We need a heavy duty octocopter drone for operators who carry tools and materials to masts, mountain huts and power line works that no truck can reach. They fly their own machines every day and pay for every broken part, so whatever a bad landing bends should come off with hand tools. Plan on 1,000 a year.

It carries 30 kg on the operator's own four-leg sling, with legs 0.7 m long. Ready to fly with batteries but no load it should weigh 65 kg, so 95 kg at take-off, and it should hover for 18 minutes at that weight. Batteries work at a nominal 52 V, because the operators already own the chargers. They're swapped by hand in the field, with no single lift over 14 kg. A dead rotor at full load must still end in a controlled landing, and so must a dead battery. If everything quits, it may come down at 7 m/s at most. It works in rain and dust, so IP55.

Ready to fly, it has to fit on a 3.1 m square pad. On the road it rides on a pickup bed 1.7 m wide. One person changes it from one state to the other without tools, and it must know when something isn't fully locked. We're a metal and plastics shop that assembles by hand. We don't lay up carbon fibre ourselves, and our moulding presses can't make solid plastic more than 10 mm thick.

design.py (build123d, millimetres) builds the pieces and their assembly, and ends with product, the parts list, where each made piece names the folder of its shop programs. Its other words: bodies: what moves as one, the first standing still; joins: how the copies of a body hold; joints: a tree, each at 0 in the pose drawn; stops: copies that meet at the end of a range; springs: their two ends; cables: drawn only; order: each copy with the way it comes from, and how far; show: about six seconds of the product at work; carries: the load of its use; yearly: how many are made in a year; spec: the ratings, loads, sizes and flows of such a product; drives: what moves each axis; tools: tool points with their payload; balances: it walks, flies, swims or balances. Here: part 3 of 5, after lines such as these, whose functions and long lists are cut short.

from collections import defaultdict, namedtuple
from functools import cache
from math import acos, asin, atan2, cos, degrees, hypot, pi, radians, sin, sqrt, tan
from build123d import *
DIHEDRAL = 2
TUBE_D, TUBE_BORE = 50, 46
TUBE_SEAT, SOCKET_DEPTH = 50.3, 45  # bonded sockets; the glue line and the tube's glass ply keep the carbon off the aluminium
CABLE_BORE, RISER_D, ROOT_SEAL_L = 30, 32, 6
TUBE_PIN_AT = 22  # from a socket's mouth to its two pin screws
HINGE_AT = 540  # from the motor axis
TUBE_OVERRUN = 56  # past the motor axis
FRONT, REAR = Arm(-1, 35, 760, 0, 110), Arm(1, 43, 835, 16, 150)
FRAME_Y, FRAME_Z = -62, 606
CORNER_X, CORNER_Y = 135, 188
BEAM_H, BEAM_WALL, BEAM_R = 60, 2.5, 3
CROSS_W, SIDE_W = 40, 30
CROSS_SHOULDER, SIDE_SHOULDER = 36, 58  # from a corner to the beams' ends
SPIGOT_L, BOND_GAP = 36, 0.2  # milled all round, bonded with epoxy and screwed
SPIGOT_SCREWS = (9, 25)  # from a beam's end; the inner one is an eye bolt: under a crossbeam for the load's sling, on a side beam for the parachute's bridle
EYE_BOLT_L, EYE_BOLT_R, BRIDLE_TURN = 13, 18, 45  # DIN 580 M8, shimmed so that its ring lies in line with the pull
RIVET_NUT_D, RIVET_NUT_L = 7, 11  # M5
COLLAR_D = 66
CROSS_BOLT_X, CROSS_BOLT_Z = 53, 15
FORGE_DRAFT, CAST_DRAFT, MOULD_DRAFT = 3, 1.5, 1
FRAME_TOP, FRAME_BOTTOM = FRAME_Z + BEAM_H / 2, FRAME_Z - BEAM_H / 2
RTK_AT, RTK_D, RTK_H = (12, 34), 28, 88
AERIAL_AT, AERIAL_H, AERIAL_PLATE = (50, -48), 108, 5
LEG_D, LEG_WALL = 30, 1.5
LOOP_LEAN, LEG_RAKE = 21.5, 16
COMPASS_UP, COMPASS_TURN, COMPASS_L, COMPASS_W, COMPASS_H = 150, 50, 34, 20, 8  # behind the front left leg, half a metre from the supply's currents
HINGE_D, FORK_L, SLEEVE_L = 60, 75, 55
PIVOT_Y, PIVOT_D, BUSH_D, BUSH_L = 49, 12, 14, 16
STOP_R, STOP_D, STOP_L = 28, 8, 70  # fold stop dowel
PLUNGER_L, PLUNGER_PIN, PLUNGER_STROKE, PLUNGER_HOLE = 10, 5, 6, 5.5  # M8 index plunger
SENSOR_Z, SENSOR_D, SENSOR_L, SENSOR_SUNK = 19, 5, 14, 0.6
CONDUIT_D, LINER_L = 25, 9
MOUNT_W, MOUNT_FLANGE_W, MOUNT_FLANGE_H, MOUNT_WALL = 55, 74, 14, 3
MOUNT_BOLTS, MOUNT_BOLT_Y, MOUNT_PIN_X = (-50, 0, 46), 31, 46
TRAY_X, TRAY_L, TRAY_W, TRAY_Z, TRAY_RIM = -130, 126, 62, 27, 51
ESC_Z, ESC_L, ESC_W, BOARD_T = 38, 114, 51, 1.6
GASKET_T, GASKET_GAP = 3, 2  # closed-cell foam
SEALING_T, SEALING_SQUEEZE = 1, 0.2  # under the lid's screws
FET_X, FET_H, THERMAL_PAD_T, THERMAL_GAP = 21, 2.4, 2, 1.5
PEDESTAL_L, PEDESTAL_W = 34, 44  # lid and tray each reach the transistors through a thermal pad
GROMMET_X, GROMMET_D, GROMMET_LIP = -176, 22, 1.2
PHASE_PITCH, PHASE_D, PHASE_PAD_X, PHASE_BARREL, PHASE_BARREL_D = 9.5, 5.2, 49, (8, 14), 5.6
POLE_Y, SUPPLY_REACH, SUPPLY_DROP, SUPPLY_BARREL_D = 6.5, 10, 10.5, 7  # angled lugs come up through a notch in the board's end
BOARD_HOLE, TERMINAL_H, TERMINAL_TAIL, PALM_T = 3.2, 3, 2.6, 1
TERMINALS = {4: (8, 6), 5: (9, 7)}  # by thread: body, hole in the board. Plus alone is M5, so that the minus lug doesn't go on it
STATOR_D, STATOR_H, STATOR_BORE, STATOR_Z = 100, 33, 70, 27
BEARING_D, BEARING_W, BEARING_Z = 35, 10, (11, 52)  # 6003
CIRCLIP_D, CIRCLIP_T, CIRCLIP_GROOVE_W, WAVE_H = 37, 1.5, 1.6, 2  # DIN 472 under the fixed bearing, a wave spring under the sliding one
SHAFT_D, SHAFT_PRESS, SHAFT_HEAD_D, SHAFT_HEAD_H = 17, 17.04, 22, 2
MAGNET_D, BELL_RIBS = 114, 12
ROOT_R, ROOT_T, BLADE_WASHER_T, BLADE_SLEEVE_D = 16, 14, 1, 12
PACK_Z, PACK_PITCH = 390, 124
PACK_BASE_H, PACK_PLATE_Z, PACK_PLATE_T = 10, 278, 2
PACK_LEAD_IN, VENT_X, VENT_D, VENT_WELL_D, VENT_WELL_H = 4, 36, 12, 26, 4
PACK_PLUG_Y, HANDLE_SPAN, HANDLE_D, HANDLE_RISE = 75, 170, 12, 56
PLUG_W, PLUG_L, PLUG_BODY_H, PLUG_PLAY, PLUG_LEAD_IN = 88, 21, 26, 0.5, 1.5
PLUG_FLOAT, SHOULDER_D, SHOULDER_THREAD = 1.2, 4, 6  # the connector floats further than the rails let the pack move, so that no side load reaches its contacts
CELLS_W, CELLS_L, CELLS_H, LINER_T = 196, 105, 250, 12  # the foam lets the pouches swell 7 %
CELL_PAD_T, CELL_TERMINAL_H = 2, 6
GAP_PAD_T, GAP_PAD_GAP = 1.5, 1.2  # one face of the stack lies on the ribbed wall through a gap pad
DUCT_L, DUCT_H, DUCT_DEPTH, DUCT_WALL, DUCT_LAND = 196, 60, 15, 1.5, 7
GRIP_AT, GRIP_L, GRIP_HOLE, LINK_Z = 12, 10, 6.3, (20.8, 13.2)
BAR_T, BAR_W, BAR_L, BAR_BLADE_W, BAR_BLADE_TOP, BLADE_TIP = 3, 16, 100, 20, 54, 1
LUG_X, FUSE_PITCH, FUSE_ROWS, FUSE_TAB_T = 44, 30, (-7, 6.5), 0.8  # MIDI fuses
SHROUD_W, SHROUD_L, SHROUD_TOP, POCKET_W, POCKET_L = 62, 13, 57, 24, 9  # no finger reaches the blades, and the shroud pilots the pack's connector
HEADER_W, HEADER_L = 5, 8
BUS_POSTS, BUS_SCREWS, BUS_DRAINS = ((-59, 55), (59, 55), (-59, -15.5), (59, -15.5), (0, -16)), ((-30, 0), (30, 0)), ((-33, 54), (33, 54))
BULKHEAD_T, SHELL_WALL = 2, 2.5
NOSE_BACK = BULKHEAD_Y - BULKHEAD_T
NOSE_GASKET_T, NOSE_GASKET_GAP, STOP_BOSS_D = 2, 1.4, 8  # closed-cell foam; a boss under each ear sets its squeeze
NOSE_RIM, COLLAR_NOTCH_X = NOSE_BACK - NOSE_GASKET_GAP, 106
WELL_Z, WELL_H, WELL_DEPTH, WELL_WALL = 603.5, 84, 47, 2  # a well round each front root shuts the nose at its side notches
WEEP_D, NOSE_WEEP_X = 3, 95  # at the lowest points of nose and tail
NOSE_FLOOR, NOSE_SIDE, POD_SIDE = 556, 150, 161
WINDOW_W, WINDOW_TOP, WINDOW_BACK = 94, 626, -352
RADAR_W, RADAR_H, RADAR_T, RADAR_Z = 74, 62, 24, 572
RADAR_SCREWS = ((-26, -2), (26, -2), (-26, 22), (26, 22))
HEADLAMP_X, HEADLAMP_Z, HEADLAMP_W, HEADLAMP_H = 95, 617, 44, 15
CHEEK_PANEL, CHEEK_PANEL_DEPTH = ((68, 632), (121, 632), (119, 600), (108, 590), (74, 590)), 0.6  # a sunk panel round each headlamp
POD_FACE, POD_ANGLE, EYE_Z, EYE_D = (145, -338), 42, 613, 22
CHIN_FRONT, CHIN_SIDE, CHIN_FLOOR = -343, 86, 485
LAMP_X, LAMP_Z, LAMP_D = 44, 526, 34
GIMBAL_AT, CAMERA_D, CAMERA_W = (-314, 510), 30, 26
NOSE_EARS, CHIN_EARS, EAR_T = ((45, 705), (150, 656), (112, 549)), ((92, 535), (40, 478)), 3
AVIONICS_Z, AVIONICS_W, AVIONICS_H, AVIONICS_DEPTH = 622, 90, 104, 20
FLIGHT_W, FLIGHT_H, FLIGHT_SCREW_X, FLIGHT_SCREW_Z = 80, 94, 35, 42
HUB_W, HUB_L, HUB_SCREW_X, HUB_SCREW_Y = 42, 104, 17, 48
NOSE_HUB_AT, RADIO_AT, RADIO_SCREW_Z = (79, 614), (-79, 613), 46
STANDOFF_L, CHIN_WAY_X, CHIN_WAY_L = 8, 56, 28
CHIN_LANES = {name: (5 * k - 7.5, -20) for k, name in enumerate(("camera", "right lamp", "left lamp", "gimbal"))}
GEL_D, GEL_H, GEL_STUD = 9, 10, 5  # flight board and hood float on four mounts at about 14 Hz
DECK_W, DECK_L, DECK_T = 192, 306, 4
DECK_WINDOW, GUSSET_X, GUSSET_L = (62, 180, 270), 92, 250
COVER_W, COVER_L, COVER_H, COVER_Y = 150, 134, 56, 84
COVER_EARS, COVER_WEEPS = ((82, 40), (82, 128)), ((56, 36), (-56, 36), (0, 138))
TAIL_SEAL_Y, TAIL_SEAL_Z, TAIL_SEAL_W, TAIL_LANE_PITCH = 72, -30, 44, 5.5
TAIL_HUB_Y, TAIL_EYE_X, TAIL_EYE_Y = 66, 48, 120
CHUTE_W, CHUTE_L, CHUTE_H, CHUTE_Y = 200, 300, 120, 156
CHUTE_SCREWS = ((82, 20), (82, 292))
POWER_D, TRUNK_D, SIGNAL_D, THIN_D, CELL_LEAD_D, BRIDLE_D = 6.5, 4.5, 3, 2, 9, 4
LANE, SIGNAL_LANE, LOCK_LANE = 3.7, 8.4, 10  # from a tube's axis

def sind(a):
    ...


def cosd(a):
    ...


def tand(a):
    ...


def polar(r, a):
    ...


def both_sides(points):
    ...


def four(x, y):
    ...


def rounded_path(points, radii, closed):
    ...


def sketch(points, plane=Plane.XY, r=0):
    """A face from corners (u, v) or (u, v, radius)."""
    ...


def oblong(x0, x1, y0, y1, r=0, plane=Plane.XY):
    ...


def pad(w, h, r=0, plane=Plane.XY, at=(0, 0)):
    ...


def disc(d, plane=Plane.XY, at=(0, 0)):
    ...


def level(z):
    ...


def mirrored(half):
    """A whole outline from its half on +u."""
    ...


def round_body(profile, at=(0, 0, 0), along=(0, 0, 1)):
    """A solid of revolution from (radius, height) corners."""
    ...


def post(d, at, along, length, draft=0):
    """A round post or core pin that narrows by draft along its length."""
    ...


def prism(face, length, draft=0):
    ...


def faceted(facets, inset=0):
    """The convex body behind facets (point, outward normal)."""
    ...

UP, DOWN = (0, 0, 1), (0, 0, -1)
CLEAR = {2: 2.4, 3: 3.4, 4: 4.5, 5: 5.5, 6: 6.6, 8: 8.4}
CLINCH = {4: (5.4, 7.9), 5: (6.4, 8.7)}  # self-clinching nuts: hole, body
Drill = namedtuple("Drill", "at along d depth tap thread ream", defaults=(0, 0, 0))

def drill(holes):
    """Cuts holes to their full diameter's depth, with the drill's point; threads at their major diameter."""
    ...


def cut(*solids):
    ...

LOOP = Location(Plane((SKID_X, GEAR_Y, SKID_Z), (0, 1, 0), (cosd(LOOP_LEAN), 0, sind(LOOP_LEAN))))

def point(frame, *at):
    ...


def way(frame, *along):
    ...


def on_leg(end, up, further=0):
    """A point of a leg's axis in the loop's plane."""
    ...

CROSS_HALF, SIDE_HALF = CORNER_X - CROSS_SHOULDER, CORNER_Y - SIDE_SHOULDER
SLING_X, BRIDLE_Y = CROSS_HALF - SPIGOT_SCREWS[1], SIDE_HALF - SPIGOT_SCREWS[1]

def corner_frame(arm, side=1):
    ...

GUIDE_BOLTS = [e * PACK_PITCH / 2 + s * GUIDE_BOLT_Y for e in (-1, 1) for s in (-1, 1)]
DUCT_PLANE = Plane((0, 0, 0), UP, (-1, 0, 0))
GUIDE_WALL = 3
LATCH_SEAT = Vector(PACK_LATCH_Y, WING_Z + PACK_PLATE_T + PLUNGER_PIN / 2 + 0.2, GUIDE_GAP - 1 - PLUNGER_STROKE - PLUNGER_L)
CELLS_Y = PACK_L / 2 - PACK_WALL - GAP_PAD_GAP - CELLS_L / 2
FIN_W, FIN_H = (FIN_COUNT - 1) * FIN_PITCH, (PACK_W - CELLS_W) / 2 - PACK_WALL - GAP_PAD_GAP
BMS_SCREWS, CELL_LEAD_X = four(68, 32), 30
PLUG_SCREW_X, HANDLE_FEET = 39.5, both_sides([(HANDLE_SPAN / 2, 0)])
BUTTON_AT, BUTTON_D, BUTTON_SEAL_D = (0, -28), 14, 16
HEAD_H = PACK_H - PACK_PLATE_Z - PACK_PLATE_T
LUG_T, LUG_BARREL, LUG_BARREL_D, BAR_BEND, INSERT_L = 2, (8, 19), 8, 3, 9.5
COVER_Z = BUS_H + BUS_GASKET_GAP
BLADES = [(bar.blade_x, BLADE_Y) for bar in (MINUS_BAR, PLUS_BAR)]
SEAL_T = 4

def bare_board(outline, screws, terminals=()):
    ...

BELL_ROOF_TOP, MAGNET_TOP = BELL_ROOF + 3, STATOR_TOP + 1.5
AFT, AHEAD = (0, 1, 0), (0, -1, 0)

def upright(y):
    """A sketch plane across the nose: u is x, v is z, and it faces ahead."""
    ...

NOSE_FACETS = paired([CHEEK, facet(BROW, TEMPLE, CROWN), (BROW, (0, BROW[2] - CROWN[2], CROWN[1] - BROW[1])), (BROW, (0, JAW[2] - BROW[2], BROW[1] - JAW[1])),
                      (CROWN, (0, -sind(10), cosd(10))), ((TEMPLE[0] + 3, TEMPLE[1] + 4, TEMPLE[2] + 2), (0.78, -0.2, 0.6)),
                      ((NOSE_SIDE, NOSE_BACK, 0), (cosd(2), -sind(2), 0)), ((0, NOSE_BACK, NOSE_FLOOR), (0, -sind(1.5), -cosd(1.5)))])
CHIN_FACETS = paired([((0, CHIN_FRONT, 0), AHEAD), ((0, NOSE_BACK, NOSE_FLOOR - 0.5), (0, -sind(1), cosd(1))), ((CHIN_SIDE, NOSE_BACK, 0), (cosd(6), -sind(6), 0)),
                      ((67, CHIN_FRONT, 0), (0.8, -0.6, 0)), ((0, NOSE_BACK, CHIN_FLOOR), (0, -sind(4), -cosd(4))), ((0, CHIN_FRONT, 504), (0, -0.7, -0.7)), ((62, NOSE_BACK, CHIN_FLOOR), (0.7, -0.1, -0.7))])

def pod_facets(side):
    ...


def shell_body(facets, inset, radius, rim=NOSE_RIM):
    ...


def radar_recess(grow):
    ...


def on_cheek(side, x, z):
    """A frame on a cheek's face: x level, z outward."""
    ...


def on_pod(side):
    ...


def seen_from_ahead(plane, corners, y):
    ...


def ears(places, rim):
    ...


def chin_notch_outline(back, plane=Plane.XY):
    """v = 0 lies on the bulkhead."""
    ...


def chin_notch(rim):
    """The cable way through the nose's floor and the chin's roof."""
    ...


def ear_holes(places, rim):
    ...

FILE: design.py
@cache
def nose_skin():
    with BuildPart() as skin:
        add([shell_body(NOSE_FACETS, 0, 3), *[shell_body(pod_facets(s), 0, 2.5) for s in (1, -1)]])
        cut(radar_recess(0))
        for s in (1, -1):
            skim = prism(pad(120, 120, 0, on_cheek(s, HEADLAMP_X, HEADLAMP_Z).offset(1)), -1 - CHEEK_PANEL_DEPTH)
            cut(prism(sketch([(s * x, z) for x, z in CHEEK_PANEL], upright(-340), 4), 70, -MOULD_DRAFT) & skim)
        add(ears(NOSE_EARS, NOSE_RIM))
    return skin.part


NOSE_HOLES = [*[Drill(on_pod(s).origin, -on_pod(s).z_dir, EYE_D + 0.2, 4) for s in (1, -1)], *[Drill((s * NOSE_WEEP_X, NOSE_RIM - 5, NOSE_FLOOR), UP, WEEP_D, 4) for s in (1, -1)]]
COLLAR_NOTCH = (FRAME_Z - COLLAR_D / 2 - 2, FRAME_Z + COLLAR_D / 2 + 2)


@cache
def nose_moulding():
    skin = nose_skin()
    with BuildPart() as room:
        add([shell_body(facets, SHELL_WALL, 0) for facets in (NOSE_FACETS, pod_facets(1), pod_facets(-1))])
        cut(radar_recess(SHELL_WALL))
    with BuildPart() as shell:
        add(skin)
        add([post(STOP_BOSS_D, (x, NOSE_RIM, z), AFT, NOSE_GASKET_GAP, 3) for x, z in both_sides(NOSE_EARS)])
        cut(room.part, chin_notch(NOSE_RIM), *ear_holes(NOSE_EARS, NOSE_RIM))
        for s in (1, -1):
            notch = sketch([(NOSE_BACK + 1, COLLAR_NOTCH[0] - 1.5), (-316, COLLAR_NOTCH[0], 14), (-316, COLLAR_NOTCH[1] - 2, 14), (NOSE_BACK + 1, COLLAR_NOTCH[1])], Plane.YZ.offset(s * 155))
            extrude(notch, 14, both=True, mode=Mode.SUBTRACT)
            lamp = on_cheek(s, HEADLAMP_X, HEADLAMP_Z)
            cut(prism(seen_from_ahead(lamp, four(HEADLAMP_W / 2 + 3, HEADLAMP_H / 2 + 1.5), -340), 70, MOULD_DRAFT) & prism(pad(90, 60, 0, lamp.offset(1)), -SHELL_WALL - 1.5))
        cut(*[post(CLEAR[3], (x, WINDOW_BACK - 1, RADAR_Z + z), AFT, SHELL_WALL + 2) for x, z in RADAR_SCREWS], post(10, (0, WINDOW_BACK - 1, RADAR_Z + 10), AFT, SHELL_WALL + 2))
    return shell.part


def make_nose_shell():
    with BuildPart() as shell:
        add(nose_moulding())
        drill(NOSE_HOLES)
    return shell.part


def well_body(inset):
    """The left one: y = 0 is the bulkhead's face, z = 0 its own middle. Its open side lies on the pod's wall."""
    x = COLLAR_NOTCH_X - 1 - WELL_WALL
    walls = [((x, 0, 0), (-cosd(5), -sind(5), 0)), ((x, -3.5, 0), (-1, -1, 0)), ((0, -WELL_DEPTH, 0), AHEAD), *[((0, 0, s * WELL_H / 2), (0, -sind(8), s * cosd(8))) for s in (1, -1)]]
    body = faceted(walls, inset).split(upright(-NOSE_GASKET_GAP), Keep.TOP)
    return body.split(Plane((POD_SIDE - SHELL_WALL, 0, 0), z_dir=(cosd(1.5), -sind(1.5), 0)), Keep.BOTTOM)


def make_root_well():
    """Bonded into the nose, behind a side notch"""
    with BuildPart() as well:
        add(well_body(0))
        cut(well_body(WELL_WALL))
    return well.part


def make_nose_gasket():
    """Stuck to the bulkhead, under the rims of the shell and its wells. Flat: u is the aircraft's x, v its z"""
    low, high, x = COLLAR_NOTCH[0] - 2, COLLAR_NOTCH[1] + 1, COLLAR_NOTCH_X
    outside = [(149, 555.8), (160, 559), (160, low), (x, low), (x, high), (159, high), (159, 649), (149.5, 649), (111, 699.5)]
    with BuildPart() as gasket:
        with BuildSketch():
            add(sketch(mirrored(outside), r=2))
            add(sketch(mirrored([(x - 5.5, 560.7), (x - 5.5, 648), (142, 648), (107.5, 693.5)]), r=0.5), mode=Mode.SUBTRACT)
        extrude(amount=NOSE_GASKET_T)
    return gasket.part


def make_chin_seal():
    """Slit to each hole, and bonded into the notch in the nose's floor"""
    with BuildPart() as seal:
        with BuildSketch():
            add(chin_notch_outline(-NOSE_GASKET_GAP))
            with Locations(*CHIN_LANES.values()):
                Circle(THIN_D / 2, mode=Mode.SUBTRACT)
        extrude(amount=SEAL_T)
    return seal.part


@cache
def chin_skin():
    with BuildPart() as skin:
        add([shell_body(CHIN_FACETS, 0, 4, NOSE_BACK), *ears(CHIN_EARS, NOSE_BACK)])
    return skin.part


def camera_slot():
    return prism(oblong(-CAMERA_W / 2 - 2.5, CAMERA_W / 2 + 2.5, 460, GIMBAL_AT[1] + 18, 4, upright(CHIN_FRONT - 1)), CHIN_FRONT - 1 - GIMBAL_AT[0] - 20, MOULD_DRAFT)


def make_chin():
    with BuildPart() as chin:
        add(chin_skin())
        cut(shell_body(CHIN_FACETS, SHELL_WALL, 0, NOSE_BACK), camera_slot(), chin_notch(NOSE_BACK), *ear_holes(CHIN_EARS, NOSE_BACK))
        cut(*[post(LAMP_D + 0.4, (s * LAMP_X, CHIN_FRONT - 1, LAMP_Z), AFT, SHELL_WALL + 1.1) for s in (1, -1)])
    return chin.part


FLIGHT_SCREWS, HUB_SCREWS = four(FLIGHT_SCREW_X, FLIGHT_SCREW_Z), four(HUB_SCREW_X, HUB_SCREW_Y)
STANDOFF_HOLE, CLINCH_HOLE = 4.2, CLINCH[4][0]
GIMBAL_FOOT = ((39, 503), (39, 517))
BULKHEAD_WAY, BULKHEAD_WAY_D = (110, 669), 20
NOSE_RING = {"sleeve switch": THIN_D, "link": SIGNAL_D, "satellite": THIN_D, "lever switch": THIN_D, "lower motor": SIGNAL_D, "minus": THIN_D, "upper motor": SIGNAL_D, "plus": THIN_D}
NOSE_LANES = {"middle": (TRUNK_D, (0, 0))} | {name: (d, polar(6.3, 45 * k)) for k, (name, d) in enumerate(NOSE_RING.items(), 1)}  # the holes of a bulkhead's seal


def make_bulkhead():
    """Flat: u is the aircraft's x, v its z."""
    low, high = COLLAR_NOTCH
    half = [(50, 470), (100, 526), (126, 541), (160, 556), (160, low - 2), (COLLAR_NOTCH_X, low - 2), (COLLAR_NOTCH_X, high + 1), (159, high + 1), (159, 663), (114, 700), (60, 700), (52, 713), (38, 713), (30, 700)]
    holes = [*[(CLEAR[5], (x, FRAME_Z + z)) for x, z in four(CROSS_BOLT_X, CROSS_BOLT_Z)], *[(CLINCH_HOLE, p) for p in both_sides(NOSE_EARS + CHIN_EARS)],
             *[(STANDOFF_HOLE, (x, AVIONICS_Z + z)) for x, z in FLIGHT_SCREWS], *[(STANDOFF_HOLE, (NOSE_HUB_AT[0] + x, NOSE_HUB_AT[1] + z)) for x, z in HUB_SCREWS],
             *[(CLEAR[3], (RADIO_AT[0], RADIO_AT[1] + s * RADIO_SCREW_Z)) for s in (1, -1)], *[(CLEAR[4], p) for p in GIMBAL_FOOT], *[(BULKHEAD_WAY_D, p) for p in both_sides([BULKHEAD_WAY])]]
    with BuildPart() as plate:
        with BuildSketch():
            add(sketch(mirrored(half), r=4))
            for d, at in holes:
                with Locations(at):
                    Circle(d / 2, mode=Mode.SUBTRACT)
        extrude(amount=BULKHEAD_T)
    return plate.part


FLIGHT_TOP = STANDOFF_L - BULKHEAD_T + BOARD_T


def avionics_body(inset):
    return prism(pad(AVIONICS_W - 2 * inset, AVIONICS_H - 2 * inset, 7 - inset), AVIONICS_DEPTH - inset, 2)


@cache
def avionics_casting():
    """A finned hood over the flight board, and the mass on its gel mounts; z = 0 is its rim"""
    with BuildPart() as case:
        add(avionics_body(0))
        cut(avionics_body(3))
        for k in range(-4, 5):
            extrude(pad(3, AVIONICS_H - 10, 1.4, level(AVIONICS_DEPTH), (7 * k, 0)), 7, taper=3)
        for p in FLIGHT_SCREWS:
            add(post(7.6, (*p, AVIONICS_DEPTH - 1), DOWN, AVIONICS_DEPTH - 1 - FLIGHT_TOP, 2))
        for half, wall in ((28, Plane.XZ.offset(-AVIONICS_H / 2)), (6, Plane.YZ.offset(-AVIONICS_W / 2))):  # notches for the plugs
            extrude(sketch([(-half - 1, -1), (half + 1, -1), (half, 14, 3), (-half, 14, 3)], wall), 5, both=True, mode=Mode.SUBTRACT)
    return case.part


def make_avionics_case():
    with BuildPart() as case:
        add(avionics_casting())
        drill(AVIONICS_HOLES)
    return case.part


AVIONICS_HOLES = [Drill((*p, AVIONICS_DEPTH), DOWN, CLEAR[3], AVIONICS_DEPTH - FLIGHT_TOP + 1) for p in FLIGHT_SCREWS]


def make_flight_board():
    return bare_board(pad(FLIGHT_W, FLIGHT_H, 3), FLIGHT_SCREWS)


def make_hub_board():
    return bare_board(pad(HUB_W, HUB_L, 3), HUB_SCREWS)


GIMBAL_MOTOR_D, GIMBAL_FACE, GIMBAL_T, GIMBAL_SCREW_R = 24, 27, 2, 7.5
GIMBAL_REACH = NOSE_BACK - GIMBAL_AT[0]
GIMBAL_BRACKET_W, GIMBAL_FOOT_END, GIMBAL_OVERHANG, GIMBAL_BUSH_D = 28, 46, 12, 6
GIMBAL_HOLES = ((CLEAR[3], GIMBAL_SCREW_R), (CLEAR[3], -GIMBAL_SCREW_R), (GIMBAL_BUSH_D, 0))


def make_gimbal_bracket():
    """An angle on the bulkhead: x across, y up from the camera's axis, z ahead"""
    t, x, top = GIMBAL_T, GIMBAL_FACE, GIMBAL_REACH + GIMBAL_OVERHANG
    with BuildPart() as bracket:
        extrude(sketch([(GIMBAL_FOOT_END, 0), (x, 0, 2 * t), (x, top), (x + t, top), (x + t, t, t), (GIMBAL_FOOT_END, t)], Plane.XZ), GIMBAL_BRACKET_W / 2, both=True)
        cut(*[post(CLEAR[4], (u, v - GIMBAL_AT[1], -1), UP, 4) for u, v in GIMBAL_FOOT])
        cut(*[post(d, (x - 1, y, GIMBAL_REACH), (1, 0, 0), 4) for d, y in GIMBAL_HOLES])
    return bracket.part


# ======== Tail: origin on the crossbeam's rear face at its top, y aft
DECK_FLANGE, DECK_BEND = BEAM_H - 4, 4
CHUTE_FOOT = 6
DECK_FLANGE_HOLES = [Drill((x, 0, z - BEAM_H / 2), AFT, CLEAR[5], DECK_T + 1) for x, z in four(CROSS_BOLT_X, CROSS_BOLT_Z)]


def deck_openings():
    holes = [*[(STANDOFF_HOLE, (y, TAIL_HUB_Y + x)) for x, y in HUB_SCREWS], *[(CLINCH_HOLE, p) for p in both_sides(COVER_EARS)], *[(CLEAR[5], p) for p in both_sides(CHUTE_SCREWS)]]
    half, front, back = DECK_WINDOW
    return [*[disc(d, at=p) for d, p in holes], oblong(-half, half, front, back, 20)]


def make_tail_deck():
    t, r = DECK_T, DECK_BEND
    with BuildPart() as deck:
        side = [(0, -DECK_FLANGE), (0, 0, r + t), (DECK_L, 0), (DECK_L, -t), (t, -t, r), (t, -DECK_FLANGE)]
        extrude(sketch(side, Plane.YZ), DECK_W / 2, both=True)
        fillet(deck.edges().filter_by(Axis.Z).group_by(Axis.Y)[-1], 6)
        extrude(deck_openings(), t, dir=DOWN, mode=Mode.SUBTRACT)
        drill(DECK_FLANGE_HOLES)
    return deck.part


def make_deck_gusset():
    """TIG-welded under each edge of the deck, it takes the parachute's weight and recoil to the flange. Flat: u is y, v is z."""
    t, relief = DECK_T, DECK_T + DECK_BEND + 1
    with BuildPart() as gusset:
        with BuildSketch():
            add(sketch([(t, -relief), (relief, -t), (GUSSET_L, -t), (GUSSET_L, -3 * t, 4), (TAIL_SEAL_Y, -DECK_FLANGE, 40), (t, -DECK_FLANGE)]))
            with Locations((TAIL_SEAL_Y, TAIL_SEAL_Z)):
                SlotOverall(TAIL_SEAL_W + 4, 16, mode=Mode.SUBTRACT)  # the plugs pass through it
        extrude(amount=t)
    return gusset.part


COVER_DRAFT, COVER_DROP = 2, DECK_T + GASKET_GAP
TAIL_ROW = {"sleeve switch": THIN_D, "lever switch": THIN_D, "upper motor": SIGNAL_D, "middle": TRUNK_D, "lower motor": SIGNAL_D, "plus": THIN_D, "minus": THIN_D}
TAIL_LANES = {name: (d, TAIL_SEAL_Y + k * TAIL_LANE_PITCH) for k, (name, d) in enumerate(TAIL_ROW.items(), -3)}  # the holes of a tail seal


def cover_notch(plane):
    """A cable notch in the cover's side: u is y, v is z."""
    half, sill = TAIL_SEAL_W / 2, TAIL_SEAL_Z + COVER_DROP - 6
    return sketch([(TAIL_SEAL_Y - half, 0), (TAIL_SEAL_Y - half + 1, sill, 3), (TAIL_SEAL_Y + half - 1, sill, 3), (TAIL_SEAL_Y + half, 0)], plane)


def cover_body(inset):
    body = prism(pad(COVER_W - 2 * inset, COVER_L - 2 * inset, 16 - inset, at=(0, COVER_Y)), inset - COVER_H, COVER_DRAFT)
    return body.fillet(8 - inset, body.edges().group_by(Axis.Z)[0])


def cover_back():
    """The rear radar's seat: x across, y up, z aft."""
    drop = RADAR_H / 2 + 2
    return Plane((0, COVER_Y + COVER_L / 2 - drop * tand(COVER_DRAFT), -drop), (-1, 0, 0), (0, cosd(COVER_DRAFT), -sind(COVER_DRAFT)))


COVER_HOLES = [Drill(cover_back().from_local_coords(p), -cover_back().z_dir, d, 4) for d, p in [*[(CLEAR[3], p) for p in RADAR_SCREWS], (10, (0, 10))]]


@cache
def cover_skin():
    with BuildPart() as skin:
        add([cover_body(0), *[prism(pad(22, 15, 7, at=(x * (1 - 3.5 / abs(x)), y)), -EAR_T) for x, y in both_sides(COVER_EARS)]])
    return skin.part


@cache
def cover_moulding():
    """z = 0 lies on the gasket under the deck."""
    skin = cover_skin()
    with BuildPart() as cover:
        add([skin, *[post(STOP_BOSS_D, (*p, 0), UP, GASKET_GAP, 3) for p in both_sides(COVER_EARS)]])
        cut(cover_body(SHELL_WALL), *[post(CLEAR[4], (*p, GASKET_GAP), DOWN, GASKET_GAP + EAR_T + 0.1) for p in both_sides(COVER_EARS)])
        cut(*[post(WEEP_D, (*p, -COVER_H - 1), UP, SHELL_WALL + 2) for p in COVER_WEEPS])
        for s in (1, -1):
            extrude(cover_notch(Plane.YZ.offset(s * COVER_W / 2)), 5, both=True, mode=Mode.SUBTRACT)
            cut(post(EYE_D + 0.2, (s * TAIL_EYE_X, TAIL_EYE_Y, -COVER_H - 1), UP, SHELL_WALL + 2))
    return cover.part


def make_rear_cover():
    with BuildPart() as cover:
        add(cover_moulding())
        drill(COVER_HOLES)
    return cover.part


def make_tail_gasket():
    with BuildPart() as gasket:
        with BuildSketch():
            RectangleRounded(COVER_W + 3, COVER_L + 3, 17.5)
            RectangleRounded(COVER_W - 9, COVER_L - 9, 11.5, mode=Mode.SUBTRACT)
        extrude(amount=GASKET_T)
    return gasket.part


def make_tail_seal():
    """Slit to each hole, and bonded into a notch of the cover."""
    with BuildPart() as seal:
        extrude(cover_notch(Plane.XY), SEAL_T)
        cut(*[post(d, (y, TAIL_SEAL_Z + COVER_DROP, 0), UP, SEAL_T) for d, y in TAIL_LANES.values()])
    return seal.part


# ======== Bought parts

def hexagon(across_flats, z, length):
    return prism(sketch([polar(across_flats / sqrt(3), 60 * k) for k in range(6)], level(z)), length)


BUTTON_HEAD = {3: (5.7, 1.65, 2), 4: (7.6, 2.2, 2.5), 5: (9.5, 2.75, 3), 6: (10.5, 3.3, 4), 8: (14, 4.4, 5)}  # ISO 7380
CAP_HEAD = {3: (5.5, 3, 2.5), 4: (7, 4, 3), 5: (8.5, 5, 4), 6: (10, 6, 5)}  # ISO 4762
LOCKNUT = {4: (7, 3.2, 5), 5: (8, 4.7, 6.2), 8: (13, 6.8, 9.2)}  # ISO 10511
PAN_HEAD = {2.9: (5.5, 2.4), 4.2: (8, 3.5)}
WASHER = {"ISO7089 M4": (9, 4.3, 0.8), "ISO7089 M5": (10, 5.3, 1), "ISO7089 M8": (16, 8.4, 1.6), "DIN137 M5": (10, 5.3, 0.5), "DIN137 M12": (24, 13, 0.5)}


def shank(d, length):
    return [(0, -length), (d / 2 - 0.5, -length), (d / 2, 0.5 - length), (d / 2, 0)]


def dowel(d, length):
    return round_body([(0, 0), (0.4 * d, 0), (d / 2, 0.1 * d), (d / 2, length - 0.1 * d), (0.4 * d, length), (0, length)])


@cache
def standard(name):
    """A standard part by its catalogue name."""
    kind, size = name.split()
    d, length = (*map(float, size.strip("M").split("x")), 0)[:2]
    if kind == "ISO7380":
        head, h, key = BUTTON_HEAD[d]
        return round_body([*shank(d, length), (head / 2, 0), (head / 2, 0.15 * h), (0.43 * head, 0.45 * h), (0.64 * key, h), (0, h)]) - hexagon(key, h, -0.6 * h)
    if kind == "ISO4762":
        head, h, key = CAP_HEAD[d]
        return round_body([*shank(d, length), (head / 2, 0), (head / 2, 0.9 * h), (0.45 * head, h), (0, h)]) - hexagon(key, h, -0.55 * h)
    if kind == "TAPPING":
        head, h = PAN_HEAD[d]
        return round_body([(0, -length), (0.3, -length), (d / 2, 0.8 * d - length), (d / 2, 0), (head / 2, 0), (head / 2, 0.58 * h), (0.33 * head, h), (0, h)]) - prism(pad(d, 0.7, 0, level(h)), -1.2) - prism(pad(0.7, d, 0, level(h)), -1.2)
    if kind == "ISO10511":
        flats, h, top = LOCKNUT[d]
        return hexagon(flats, 0, h) + post(0.93 * flats, (0, 0, h), UP, top - h, 12) - post(d, (0, 0, 0), UP, top)
    if kind == "ISO2338":
        return dowel(d, length)
    if kind == "ISO4026":
        return round_body([*shank(d, length), (0, 0)]) - hexagon(d / 2, 0, -0.6 * d)
    if kind in ("ISO7089", "DIN137"):
        return ring(*WASHER[name])
    if kind == "INSERT":
        return ring(d + 1, d, length, -length)
    if kind == "STANDOFF":
        return ring(STANDOFF_HOLE, d, length)
    hole, body = CLINCH[d]
    return round_body([(d / 2, -0.9), (hole / 2, -0.9), (hole / 2, 0), (body / 2, 0), (body / 2, 2), (d / 2, 2)])


def ring(outside, inside, length, z=0):
    return round_body([(inside / 2, z), (outside / 2, z), (outside / 2, z + length), (inside / 2, z + length)])


def carbon_tube(x0, x1, holes):
    """Roll-wrapped stock with a glass ply outside, ordered cut and drilled."""
    with BuildPart() as tube:
        add(ring(TUBE_D, TUBE_BORE, x1 - x0).moved(Location(Plane.YZ.offset(x0))))
        cut(*[post(d, (x, 0, -TUBE_D), UP, 2 * TUBE_D).rotate(Axis((x, 0, 0), AFT), lean) for x, d, lean in holes])
    return tube.part


def stub_tube(arm):
    joint = SOCKET_DEPTH - FORK_L - HINGE_AT
    return carbon_tube(-arm.reach - SOCKET_DEPTH, joint, [(-arm.reach - TUBE_PIN_AT, 5.1, DIHEDRAL), (TUBE_PIN_AT - FORK_L - HINGE_AT, 5.1, 0)])


def make_front_stub():
    return stub_tube(FRONT)


def make_rear_stub():
    return stub_tube(REAR)


def make_arm_tube():
    return carbon_tube(SLEEVE_L - SOCKET_DEPTH - HINGE_AT, TUBE_OVERRUN, [(SLEEVE_L - TUBE_PIN_AT - HINGE_AT, 5.1, 0), (MOUNT_PIN_X, 5.1, 0), (GROMMET_X, GROMMET_D, 0)])


def make_hinge_bush():
    return round_body([(PIVOT_D / 2, -BUSH_L), (BUSH_D / 2, -BUSH_L), (BUSH_D / 2, 0), (10, 0), (10, 1), (PIVOT_D / 2, 1)])


def make_stop_dowel():
    return dowel(STOP_D, STOP_L)


def make_hinge_liner():
    """A bell mouth for the corrugated conduit that leads the cables across the open hinge."""
    r, bore = CABLE_BORE / 2, CONDUIT_D / 2 + 0.2
    return round_body([(r, 0), (bore, 0, 2), (bore, -LINER_L), (r, -LINER_L)])


def make_root_seal():
    """Closes the cable way behind a stub; x along it, in the hinge's coordinates."""
    lanes = [*[(POWER_D, p) for p in four(LANE, LANE)], *[lane for s in (1, -1) for lane in ((SIGNAL_D, (0, s * SIGNAL_LANE)), (THIN_D, (s * LOCK_LANE, 0)))]]
    with BuildPart() as seal:
        add(post(CABLE_BORE, (0, 0, 0), (-1, 0, 0), ROOT_SEAL_L))
        cut(*[post(d, (0, *p), (-1, 0, 0), ROOT_SEAL_L) for d, p in lanes])
    return seal.part


PLUNGER_HEAD, PLUNGER_KNOB_D, PLUNGER_KNOB_H = 4, 15, 9


def make_plunger_body():
    """z = 0 is the seat of its hexagon."""
    with BuildPart() as body:
        add([round_body([*shank(8, PLUNGER_L), (0, 0)]), hexagon(10, 0, PLUNGER_HEAD)])
        cut(post(PLUNGER_PIN + 0.1, (0, 0, PLUNGER_HEAD), DOWN, PLUNGER_HEAD + PLUNGER_L))
    return body.part


def make_plunger_pin():
    r, tip, knob, top = PLUNGER_PIN / 2, -PLUNGER_L - PLUNGER_STROKE, PLUNGER_KNOB_D / 2, PLUNGER_HEAD + PLUNGER_KNOB_H
    return round_body([(0, tip), (r - 0.5, tip), (r, tip + 0.5), (r, PLUNGER_HEAD), (4.5, PLUNGER_HEAD), (4.5, top - 5), (knob, top - 3, 1), (knob, top, 1.5), (0, top)])


def make_safety_plunger_body():
    return make_plunger_body()


def make_safety_plunger_pin():
    return make_plunger_pin()


def make_pack_latch_body():
    return make_plunger_body()


def make_pack_latch_bolt():
    """Its tip is bevelled toward +y."""
    return make_plunger_pin().split(Plane((0, 0.6 - PLUNGER_PIN / 2, -PLUNGER_L - PLUNGER_STROKE), z_dir=(0, -1, 1)))


def make_eye_bolt():
    """DIN 580 M8; the ring stands across y."""
    return unit([round_body([*shank(8, EYE_BOLT_L), (10, 0), (10, 3), (5, 7), (0, 7)]), Solid.make_torus(EYE_BOLT_R - 4, 4, Plane((0, 0, EYE_BOLT_R), UP, AFT))])


def make_rivet_nut():
    """Flush in the beam's wall. Setting it raises a bulge under the wall, which is not drawn"""
    return round_body([(2.7, 0), (2.7, -4), (2.5, -4), (2.5, -RIVET_NUT_L), (RIVET_NUT_D / 2, -RIVET_NUT_L), (RIVET_NUT_D / 2, 0)])


def make_pack_vent():
    """Bonded into the base from below; z = 0 is the floor of its well."""
    r = VENT_D / 2 - BOND_GAP
    return round_body([(0, -3), (8, -3), (9, -2), (9, 0), (r, 0), (r, 3), (0, 3)])


def make_sealing_washer_m3():
    return ring(7, 3 - SEALING_SQUEEZE, SEALING_T)


def make_lock_switch():
    return post(SENSOR_D, (0, 0, 0), DOWN, SENSOR_L)


def make_grommet():
    top = TRAY_Z + MOUNT_WALL
    with BuildPart() as grommet:
        add(round_body([(10, 20), (GROMMET_D / 2, 20), (GROMMET_D / 2, top), (12.5, top), (12.5, top + GROMMET_LIP), (0, top + GROMMET_LIP), (0, TRAY_Z), (10, TRAY_Z)]))
        cut(*[post(d, (0, y, 20), UP, 20) for d, y in ((POWER_D, POLE_Y), (SIGNAL_D, 0), (POWER_D, -POLE_Y))])
    return grommet.part


def cable_bush(hole, bore, length):
    """z = 0 lies under the flange."""
    return round_body([(bore / 2, -length), (hole / 2, -length), (hole / 2, 0), (hole / 2 + 0.8, 0), (hole / 2 + 0.8, 1.2), (bore / 2, 1.2)])


def make_bulkhead_seal():
    with BuildPart() as seal:
        add(cable_bush(BULKHEAD_WAY_D, 0, BULKHEAD_T + 2))
        cut(*[post(d, (*p, 2), DOWN, BULKHEAD_T + 5) for d, p in NOSE_LANES.values()])
    return seal.part


def make_switch_seal():
    """Its bore is drawn free, half a millimetre under the button."""
    return cable_bush(BUTTON_SEAL_D, BUTTON_D - 0.5, SHELL_WALL)


def make_gimbal_bush():
    return cable_bush(GIMBAL_BUSH_D, 3, GIMBAL_T - 0.2)

def make_thermal_pad():
    return prism(pad(PEDESTAL_L - 2, PEDESTAL_W - 2, 3), THERMAL_PAD_T)


def make_stator():
    """24 wound teeth; z from the mount's face."""
    with BuildPart() as stator:
        add(ring(STATOR_D, STATOR_BORE, STATOR_H, STATOR_Z))
        coil = prism(pad(8.4, STATOR_H + 7, 3.4, Plane.YZ.offset(STATOR_BORE / 2 + 3), (0, STATOR_Z + STATOR_H / 2)), 10)
        add([coil.rotate(Axis.Z, 15 * k) for k in range(24)])
    return stator.part


def make_magnet_ring():
    return ring(MAGNET_D, STATOR_D + 1.2, STATOR_H + 2, MAGNET_TOP - STATOR_H - 2)


def make_bearing_inner_ring():
    return ring(22.8, SHAFT_D, BEARING_W)


def make_bearing_outer_ring():
    inner, outer = 11.45, BEARING_D / 2
    return round_body([(inner, 0.3), (14.6, 0.3), (14.6, 0), (outer, 0), (outer, BEARING_W), (14.6, BEARING_W), (14.6, BEARING_W - 0.3), (inner, BEARING_W - 0.3)])


def make_circlip():
    """DIN 472 35 x 1.5"""
    with BuildPart() as clip:
        with BuildSketch():
            Circle(CIRCLIP_D / 2)
            Circle(CIRCLIP_D / 2 - 3.4, mode=Mode.SUBTRACT)
            with Locations((CIRCLIP_D / 2, 0)):
                Rectangle(10, 6, mode=Mode.SUBTRACT)
        extrude(amount=CIRCLIP_T)
    return clip.part


def make_bearing_spring():
    """A wave spring, drawn at its fitted height and 0.1 into each face."""
    r, strip, rise = BEARING_D / 2 - 0.3, 0.4, WAVE_H - 0.2
    crests = [(x * r, high * rise - 0.1) for x, high in ((-1.01, 1), (-0.7, 0), (0, 1), (0.7, 0), (1.01, 1))]
    with BuildPart() as spring:
        add(ring(2 * r, 2 * r - 4.8, WAVE_H + 2, -1))
        extrude(sketch([*crests, *[(x, z + strip) for x, z in crests[::-1]]], Plane.XZ), r + 1, both=True, mode=Mode.INTERSECT)
    return spring.part


def make_shaft_washer():
    return ring(24, CLEAR[8], 2)


def make_blade_washer():
    return ring(28, BLADE_SLEEVE_D + 0.2, BLADE_WASHER_T)


def unit(body, holes=()):
    """A bought unit with its tapped holes (at, along, size, depth)."""
    with BuildPart() as case:
        add(body)
        cut(*[post(m, at, along, depth) for at, along, m, depth in holes])
    return case.part


def soft_box(w, l, h, r, edge, z=0):
    box = prism(pad(w, l, r, level(z)), h)
    return box.chamfer(edge, None, box.edges().group_by(Axis.Z)[-1])


MANAGER_L = 78
TAPPED = {  # in each unit's own coordinates
    "Radar": [((x, y, 0), UP, 3, 8) for x, y in RADAR_SCREWS],
    "Radio": [((0, s * RADIO_SCREW_Z, 0), UP, 3, 8) for s in (1, -1)],
    "Link antenna": [((0, 0, 0), UP, 6, 13)],
    "Battery manager": [((*p, 0), UP, 3, 8) for p in BMS_SCREWS],
    "Pack connector": [((s * PLUG_SCREW_X, 0, 0), UP, 3, 8) for s in (1, -1)],
    "Pack handle": [((*p, 0), UP, 5, 10) for p in HANDLE_FEET],
    "Gimbal stator": [((0, s * GIMBAL_SCREW_R, 0), UP, 3, 5) for s in (1, -1)],
    "Gel mount": [((0, 0, GEL_H), DOWN, 3, 4.6)],
    "Parachute": [((*p, 0), UP, 5, 12) for p in both_sides(CHUTE_SCREWS)],
    **{f"Terminal M{m}": [((0, 0, TERMINAL_H), DOWN, m, TERMINAL_H + TERMINAL_TAIL)] for m in TERMINALS},
}


def make_radar():
    return unit(soft_box(RADAR_W, RADAR_H, RADAR_T, 5, 2.5), TAPPED["Radar"])


def make_gel_mount():
    return unit(round_body([*shank(3, GEL_STUD), (GEL_D / 2, 0), (GEL_D / 2, GEL_H), (0, GEL_H)]), TAPPED["Gel mount"])


def make_radio():
    return unit([soft_box(42, 104, 16, 4, 1), *[prism(pad(2, 90, 0, level(16), (6 * k, 0)), 4) for k in range(-2, 3)]], TAPPED["Radio"])


def make_satellite_antenna():
    r = RTK_D / 2
    return round_body([(0, -10), (4, -10), (4, 0), (r - 3, 0), (r - 3, 10), (r, 14), (r, RTK_H, 7), (0, RTK_H)])


def make_link_antenna():
    return unit([round_body([(0, 0), (15, 0), (15, 18), (9, 22), (0, 22)]), soft_box(26, 30, AERIAL_H - 22, 9, 5, 22)], TAPPED["Link antenna"])


def make_headlamp():
    """z = 0 is the shell's inner face."""
    return unit([soft_box(HEADLAMP_W - 6, HEADLAMP_H - 2, SHELL_WALL + 1, 4, 1), prism(pad(HEADLAMP_W + 10, HEADLAMP_H + 11, 4), -3), prism(pad(HEADLAMP_W - 6, HEADLAMP_H, 3), -12)])


def make_landing_lamp():
    r = LAMP_D / 2
    return round_body([(0, -12), (r - 3, -12), (r - 3, -2), (r + 1.5, -2), (r + 1.5, 0), (r, 0), (r, SHELL_WALL + 1.5), (r - 5, SHELL_WALL + 4, 8), (0, SHELL_WALL + 4)])


def make_stereo_camera():
    """z = 0 is the shell's outer face."""
    r = EYE_D / 2
    return round_body([(0, -16), (r, -16), (r, 0), (r + 2.5, 0), (r + 2.5, 1.5), (r - 3, 2.5), (r - 7, 5.5, 5), (0, 5.5)])


GIMBAL_STATOR_L, GIMBAL_BORE = 6, 5


def make_gimbal_stator():
    return unit(ring(GIMBAL_MOTOR_D, GIMBAL_BORE, GIMBAL_STATOR_L), TAPPED["Gimbal stator"])


def make_gimbal_rotor():
    return ring(GIMBAL_MOTOR_D, GIMBAL_BORE, GIMBAL_FACE - CAMERA_W / 2 - GIMBAL_STATOR_L - 0.2, GIMBAL_STATOR_L + 0.2)


def make_pilot_camera():
    """A drum about x; it looks along -y."""
    return unit([post(CAMERA_D, (-CAMERA_W / 2, 0, 0), (1, 0, 0), CAMERA_W), round_body([(0, 0), (8, 0), (8, 18), (6, 18), (3, 20, 4), (0, 20)], along=AHEAD)])


def make_parachute():
    with BuildPart() as case:
        extrude(pad(CHUTE_W, CHUTE_L, 30, level(CHUTE_FOOT), (0, CHUTE_Y)), CHUTE_H - CHUTE_FOOT, taper=3)
        chamfer(case.edges().group_by(Axis.Z)[-1], 10)
        add([post(14, (*p, 0), UP, CHUTE_FOOT + 1) for p in both_sides(CHUTE_SCREWS)])
    return unit(case.part, TAPPED["Parachute"])


def make_compass():
    """Its saddle lies on a leg along z; it stands out toward +x."""
    with BuildPart() as case:
        add(soft_box(COMPASS_W, COMPASS_L, COMPASS_H + 5, 4, 1.5, LEG_D / 2 - 5).moved(Location(Plane.YZ)))
        cut(post(LEG_D + 2 * BOND_GAP, (0, 0, -COMPASS_L), UP, 2 * COMPASS_L))
    return case.part


def make_cell_stack():
    return unit([prism(pad(CELLS_W, CELLS_L, 3), CELLS_H), *[post(12, (x, -CELLS_Y, CELLS_H), UP, CELL_TERMINAL_H) for x in (CELL_LEAD_X, -CELL_LEAD_X)]])


def make_face_gap_pad():
    return prism(pad(CELLS_W - 6, CELLS_H, 1), GAP_PAD_T)


def make_end_gap_pad():
    return prism(pad(FIN_W + 2, CELLS_H, 1), GAP_PAD_T)


def make_shoulder_screw():
    """z = 0 lies under its low head; the shoulder spans the pack's plate and the squeezed gasket."""
    shoulder = PACK_PLATE_T + GASKET_GAP
    screw = round_body([*[(r, z - shoulder) for r, z in shank(3, SHOULDER_THREAD)], (SHOULDER_D / 2, -shoulder), (SHOULDER_D / 2, 0), (5, 0), (5, 1.5), (4.5, 2), (0, 2)])
    return screw - hexagon(2, 2, -1.5)


def make_battery_manager():
    return unit([soft_box(150, MANAGER_L, 22, 4, 1), post(BUTTON_D, (*BUTTON_AT, 22), UP, HEAD_H - 19)], TAPPED["Battery manager"])


DATA_PINS, HEADER_H, DATA_PIN_L = four(1, 2), 17, 6
PLUG_Z = PACK_Z + PACK_PLATE_Z + PACK_PLATE_T + GASKET_GAP - FRAME_TOP  # over the crossbeam


def make_pack_connector():
    """Its mouth takes the shroud; two contact sleeves and the data socket hang in the shroud's pockets."""
    depth, w, l, lead = SHROUD_TOP + 1 - PLUG_Z, SHROUD_W + 2 * PLUG_PLAY, SHROUD_L + 2 * PLUG_PLAY, PLUG_LEAD_IN
    socket = COVER_Z + HEADER_H + 0.5 - PLUG_Z
    with BuildPart() as plug:
        add(unit(soft_box(PLUG_W, PLUG_L, PLUG_BODY_H, 3, 1), TAPPED["Pack connector"]))
        cut(prism(pad(w, l, 2), depth), prism(pad(w + 2 * lead, l + 2 * lead, 2 + lead), lead, 45))
        extrude(pad(HEADER_W - 0.6, HEADER_L - 0.6, 0.5, level(socket)), depth - socket)
        cut(*[post(1, (*p, socket), UP, DATA_PIN_L) for p in DATA_PINS])
        for x, _ in BLADES:
            extrude(pad(POCKET_W - 1.4, POCKET_L - 1.6, 1, level(3), (x, 0)), depth - 3)
            cut(prism(pad(BAR_BLADE_W + 0.6, BAR_T, 0, level(3), (x, 0)), depth - 5), prism(pad(BAR_BLADE_W + 2, BAR_T + 1.4, 0, level(3), (x, 0)), 0.7, 45))
    return plug.part


def make_data_header():
    return unit([prism(pad(HEADER_W, HEADER_L, 0.3), HEADER_H), *[post(1, (*p, HEADER_H), UP, DATA_PIN_L) for p in DATA_PINS]])


def make_pack_handle():
    half = HANDLE_SPAN / 2
    with BuildPart() as handle:
        path = rounded_path([Vector(-half, 0, 0), Vector(-half, 0, HANDLE_RISE), Vector(half, 0, HANDLE_RISE), Vector(half, 0, 0)], [0, 20, 20, 0], False)
        sweep(disc(HANDLE_D, at=(-half, 0)), path)
    return unit(handle.part, TAPPED["Pack handle"])


def make_cable_lug():
    """Origin in the middle of the ring; x toward the wire."""
    start, end = LUG_BARREL
    with BuildPart() as lug:
        extrude(oblong(-5, start + 1, -5, 5, 3), LUG_T / 2, both=True)
        add(post(LUG_BARREL_D, (start, 0, (LUG_BARREL_D - LUG_T) / 2 + 0.05), (1, 0, 0), end - start))
        cut(post(5.3, (0, 0, -LUG_T), UP, 2 * LUG_T))
    return lug.part


def terminal(m):
    """A threaded bush, soldered through the board; z = 0 is the board's top."""
    body, hole = TERMINALS[m]
    return unit([post(body, (0, 0, 0), UP, TERMINAL_H), post(hole - 0.2, (0, 0, 0), DOWN, TERMINAL_TAIL)], TAPPED[f"Terminal M{m}"])


def make_terminal_m4():
    return terminal(4)


def make_terminal_m5():
    return terminal(5)


TERMINAL_SCREW_L, CAPTIVE_WASHER_T = 7, 1


def terminal_screw(m):
    """z = 0 lies under its captive washer."""
    return unit([standard(f"ISO7380 M{m}x{TERMINAL_SCREW_L + CAPTIVE_WASHER_T}").moved(Pos(0, 0, CAPTIVE_WASHER_T)), post(BUTTON_HEAD[m][0], (0, 0, 0), UP, CAPTIVE_WASHER_T)])


def make_terminal_screw_m4():
    return terminal_screw(4)


def make_terminal_screw_m5():
    return terminal_screw(5)


def ring_lug(m, reach, barrel):
    """Origin under the middle of the ring; x toward the wire."""
    half = BUTTON_HEAD[m][0] / 2
    with BuildPart() as lug:
        extrude(sketch([(-half, half, half - 0.1), (-half, -half, half - 0.1), (half, -half), (reach, -2), (reach, 2), (half, half)]), PALM_T)
        add(barrel)
        cut(post(m + 0.3, (0, 0, 0), UP, PALM_T))
    return lug.part


def make_phase_lug():
    start, end = PHASE_BARREL
    return ring_lug(4, start + 1, post(PHASE_BARREL_D, (start, 0, PHASE_BARREL_D / 2 + 0.05), (1, 0, 0), end - start))


def supply_lug(m):
    return ring_lug(m, SUPPLY_REACH, post(SUPPLY_BARREL_D, (SUPPLY_REACH, 0, PALM_T), DOWN, SUPPLY_DROP + PALM_T))


def make_plus_lug():
    return supply_lug(5)


def make_minus_lug():
    return supply_lug(4)


def make_branch_fuse():
    """MIDI, ISO 8820-5 SF30; z = 0 lies under the tabs."""
    with BuildPart() as fuse:
        extrude(pad(FUSE_PITCH + 11, 11.4, 2), FUSE_TAB_T)
        extrude(pad(16, 12, 1, level(FUSE_TAB_T / 2)), 4, both=True)
        cut(*[post(5.3, (s * FUSE_PITCH / 2, 0, 0), UP, FUSE_TAB_T) for s in (1, -1)])
    return fuse.part


# ======== Where each copy sits, what holds it, and the order of assembly
# Screws in tapped holes carry a locking patch. "glue" on a screw is threadlocker, and on a lamp, radar or camera sealant
PLACES, BODIES, FASTENERS = defaultdict(list), defaultdict(list), {}
JOINS, JOINTS, STOPS, SPRINGS, DRIVES = [], [], [], [], []
KINDS = {"ISO7380": "Button screw", "ISO4762": "Cap screw", "TAPPING": "Tapping screw", "ISO10511": "Locknut", "ISO2338": "Dowel", "STANDOFF": "Standoff", "CLINCH": "Clinch nut",
         "INSERT": "Insert", "ISO4026": "Set screw", "ISO7089": "Washer", "DIN137": "Wave washer"}
HERE = Location()


def listed(v):
    return [round(c, 4) for c in v]


def fit(piece, at, body="frame"):
    PLACES[piece].append(at)
    BODIES[body].append(copy := f"{piece}-{len(PLACES[piece])}")
    return copy


def fastener(name, frame, at, out, body="frame"):
    """A standard part whose z points along out."""
    kind, size = name.split()
    FASTENERS[piece := f"{KINDS[kind]} {size}"] = name
    return fit(piece, frame * Location(Plane(tuple(at), z_dir=tuple(out))), body)


def put(copies, frame=HERE, out=UP, travel=40):
    return {"put": [copies] if isinstance(copies, str) else list(copies), "from": listed(way(frame, *out)), "travel": travel}


def group(name, steps, frame=HERE, out=UP, travel=60):
    return [{"group": name, "steps": steps}, put("@" + name, frame, out, travel)]


def screws(name, frame, places, out, body="frame", travel=None):
    """One step that drives screws, or sets nuts and pins, at places."""
    length = float(name.split("x")[-1]) if "x" in name else 8
    return put([fastener(name, frame, at, out, body) for at in places], frame, out, travel or length + 4)


def washed(washer, name, frame, places, out, body="frame", travel=None):
    """Two steps: washers at places, and screws or nuts on them."""
    return [screws(washer, frame, places, out, body, travel), screws(name, frame, [Vector(at) + Vector(out) * WASHER[washer][2] for at in places], out, body, travel)]


def join(how, one, *others):
    JOINS.extend([one, other, how] for other in others)


def hinge(name, on, frame, at=(0, 0, 0), axis=UP, **more):
    JOINTS.append({"name": name, "type": "hinge", "on": on, "moves": name, "at": listed(point(frame, *at)), "axis": listed(way(frame, *axis)), **more})


def plunger(name, pieces, seat, on="frame"):
    """A sprung pin that is pulled out along the seat's z. A quarter turn of the knob parks a fold pin or a pack's bolt, but not a safety pin."""
    pair = [fit(pieces[0], seat, on), fit(pieces[1], seat, name)]
    JOINTS.append({"name": name, "type": "slide", "on": on, "moves": name, "at": listed(seat.position), "axis": listed(way(seat, *UP)), "range": [0, PLUNGER_STROKE], "holds_by": pair})
    return put(pair, seat, UP, 20)


def at_z(points, z):
    return [(x, y, z) for x, y in points]


SIDES = {1: "left", -1: "right"}
ENDS = {FRONT: "Front", REAR: "Rear"}
FLIP = Rot(180, 0, 0)


def crossbeam_frame(end):
    """On a crossbeam's middle; y toward the packs."""
    return Pos(0, FRAME_Y + end * CORNER_Y, FRAME_Z) * Rot(0, 0, 90 + 90 * end)


def side_beam_frame(side):
    """On a side beam's middle; y outward."""
    return Pos(side * CORNER_X, FRAME_Y, FRAME_Z) * Rot(0, 0, -90 * side)


def bridle_eye(end, side):
    return Pos(side * CORNER_X, FRAME_Y + end * BRIDLE_Y, FRAME_TOP) * Rot(0, 0, end * side * BRIDLE_TURN)


def rivet_nuts(beam, frame, places):
    join("crimp", beam, *(nuts := [fit("Rivet nut", frame * Pos(*p, BEAM_H / 2)) for p in places]))
    return put(nuts, travel=15)


def build_frame():
    ends = {}
    for arm in (FRONT, REAR):
        frame = crossbeam_frame(arm.end)
        steps = [put(crossbeam := fit("Crossbeam", frame)), rivet_nuts(crossbeam, frame, BUS_SCREWS), put([fit("Crossbeam spacer", frame * Pos(x, -BEAM_WALL / 2, z) * Rot(90, 0, 0)) for x, z in four(CROSS_BOLT_X, CROSS_BOLT_Z)], frame, AHEAD, 45)]
        for side in SIDES:
            ROOTS[arm, side] = fit(f"{ENDS[arm]} root {SIDES[side]}", corner_frame(arm, side))
            steps.append(put(ROOTS[arm, side], HERE, (side, 0, 0)))
            join("glue", crossbeam, ROOTS[arm, side])
        for face, row in ((1, SPIGOT_SCREWS), (-1, SPIGOT_SCREWS[:1])):
            steps.append(screws("ISO7380 M5x12", frame, [(e * (CROSS_HALF - s), 0, face * BEAM_H / 2) for e in (1, -1) for s in row], (0, 0, face)))
        SLING.extend(eyes := [fit("Eye bolt", frame * Pos(e * SLING_X, 0, -BEAM_H / 2) * FLIP * Rot(0, 0, 90)) for e in (1, -1)])
        ends[arm] = [*steps, put(eyes, HERE, DOWN, 16)]
    beams = {side: fit("Side beam", side_beam_frame(side)) for side in SIDES}
    steps = [*ends[FRONT], put(beams.values(), HERE, AFT), *group("rear of frame", ends[REAR], HERE, AFT, 40)]
    for side in SIDES:
        rows = {arm: [(0, -arm.end * (SIDE_SHOULDER + s)) for s in SPIGOT_SCREWS] for arm in (FRONT, REAR)}
        front, rear = corner_frame(FRONT, side), corner_frame(REAR, side)
        plate = rear * (Pos(0, 0, -BEAM_H / 2 - AERIAL_PLATE) if side > 0 else Pos(0, 0, -BEAM_H / 2) * Rot(0, 180, 0))
        aerial, under = (side * AERIAL_AT[0], AERIAL_AT[1]), -BEAM_H / 2 - AERIAL_PLATE
        join("glue", beams[side], ROOTS[FRONT, side], ROOTS[REAR, side])
        steps += [screws("ISO7380 M5x12", front, at_z(rows[FRONT][:1], BEAM_H / 2), UP), screws("ISO7380 M5x12", front, at_z(rows[FRONT], -BEAM_H / 2), DOWN),
                  screws("ISO7380 M5x12", rear, at_z(rows[REAR][:1], BEAM_H / 2), UP), put(fit("Aerial bracket", plate), HERE, DOWN, 10), screws("ISO4762 M5x16", rear, at_z(rows[REAR], under), DOWN),
                  put(fit("Link antenna", rear * Pos(*aerial, -BEAM_H / 2) * Rot(0, 0, side * REAR.sweep)), travel=90), screws("ISO7380 M6x16", rear, [(*aerial, under)], DOWN),
                  put(fit("Satellite antenna", front * Pos(side * RTK_AT[0], RTK_AT[1], BEAM_H / 2)), travel=15), put([fit("Eye bolt", bridle_eye(end, side)) for end in (-1, 1)], travel=16)]
        frame = side_beam_frame(side)
        guides, latches = [], []
        for e, piece in ((1, "Battery guide mirrored"), (-1, "Battery guide")):
            end, face = -side * e, frame * Location(Plane((e * PACK_PITCH / 2, -SIDE_W / 2, 0), (1, 0, 0), AHEAD))
            seat = face * Pos(-e * LATCH_SEAT.X, LATCH_SEAT.Y, LATCH_SEAT.Z) * Rot(0, 180, 0)
            guides.append(fit(piece, face))
            latches.append(plunger(f"{'front' if end < 0 else 'rear'} pack {SIDES[side]} latch", ("Pack latch body", "Pack latch bolt"), seat))
            GUIDES[end].append(guides[-1])
            PACK_BOLTS[end][latches[-1]["put"][1]] = listed(way(seat, 0, 0, PLUNGER_STROKE))
        spacers = [fit("Side beam spacer", frame * Pos(x, BEAM_WALL / 2) * Rot(90, 0, 0)) for x in GUIDE_BOLTS]
        duct = fit("Cable duct", frame * Pos(0, SIDE_W / 2, 0))
        grips = [fit("Duct grip", frame * Pos(e * (DUCT_L / 2 - GRIP_AT), SIDE_W / 2, 0) * Location(DUCT_PLANE.offset(-GRIP_L / 2))) for e in (1, -1)]
        join("glue", duct, *grips)
        steps += [put(guides, frame, AHEAD), *latches, put(spacers, frame, AFT, 32), *group(SIDES[side] + " duct", [put(duct), put(grips, frame, AHEAD, 20)], frame, AFT, 30),
                  *washed("ISO7089 M5", "ISO7380 M5x45", frame, [(x, -SIDE_W / 2 - GUIDE_WALL, 0) for x in GUIDE_BOLTS], AHEAD),
                  screws("ISO10511 M5", frame, [(x, SIDE_W / 2 + DUCT_WALL, 0) for x in GUIDE_BOLTS], AFT, travel=16)]
    return steps


ROOTS, GUIDES, PACK_BOLTS, SLING = {}, defaultdict(list), defaultdict(dict), []
COMPASS = LOOP * Pos(on_leg(-1, COMPASS_UP)) * Rot(0, 0, -LEG_RAKE) * Rot(-90, 0, 0) * Rot(0, 0, -COMPASS_TURN)
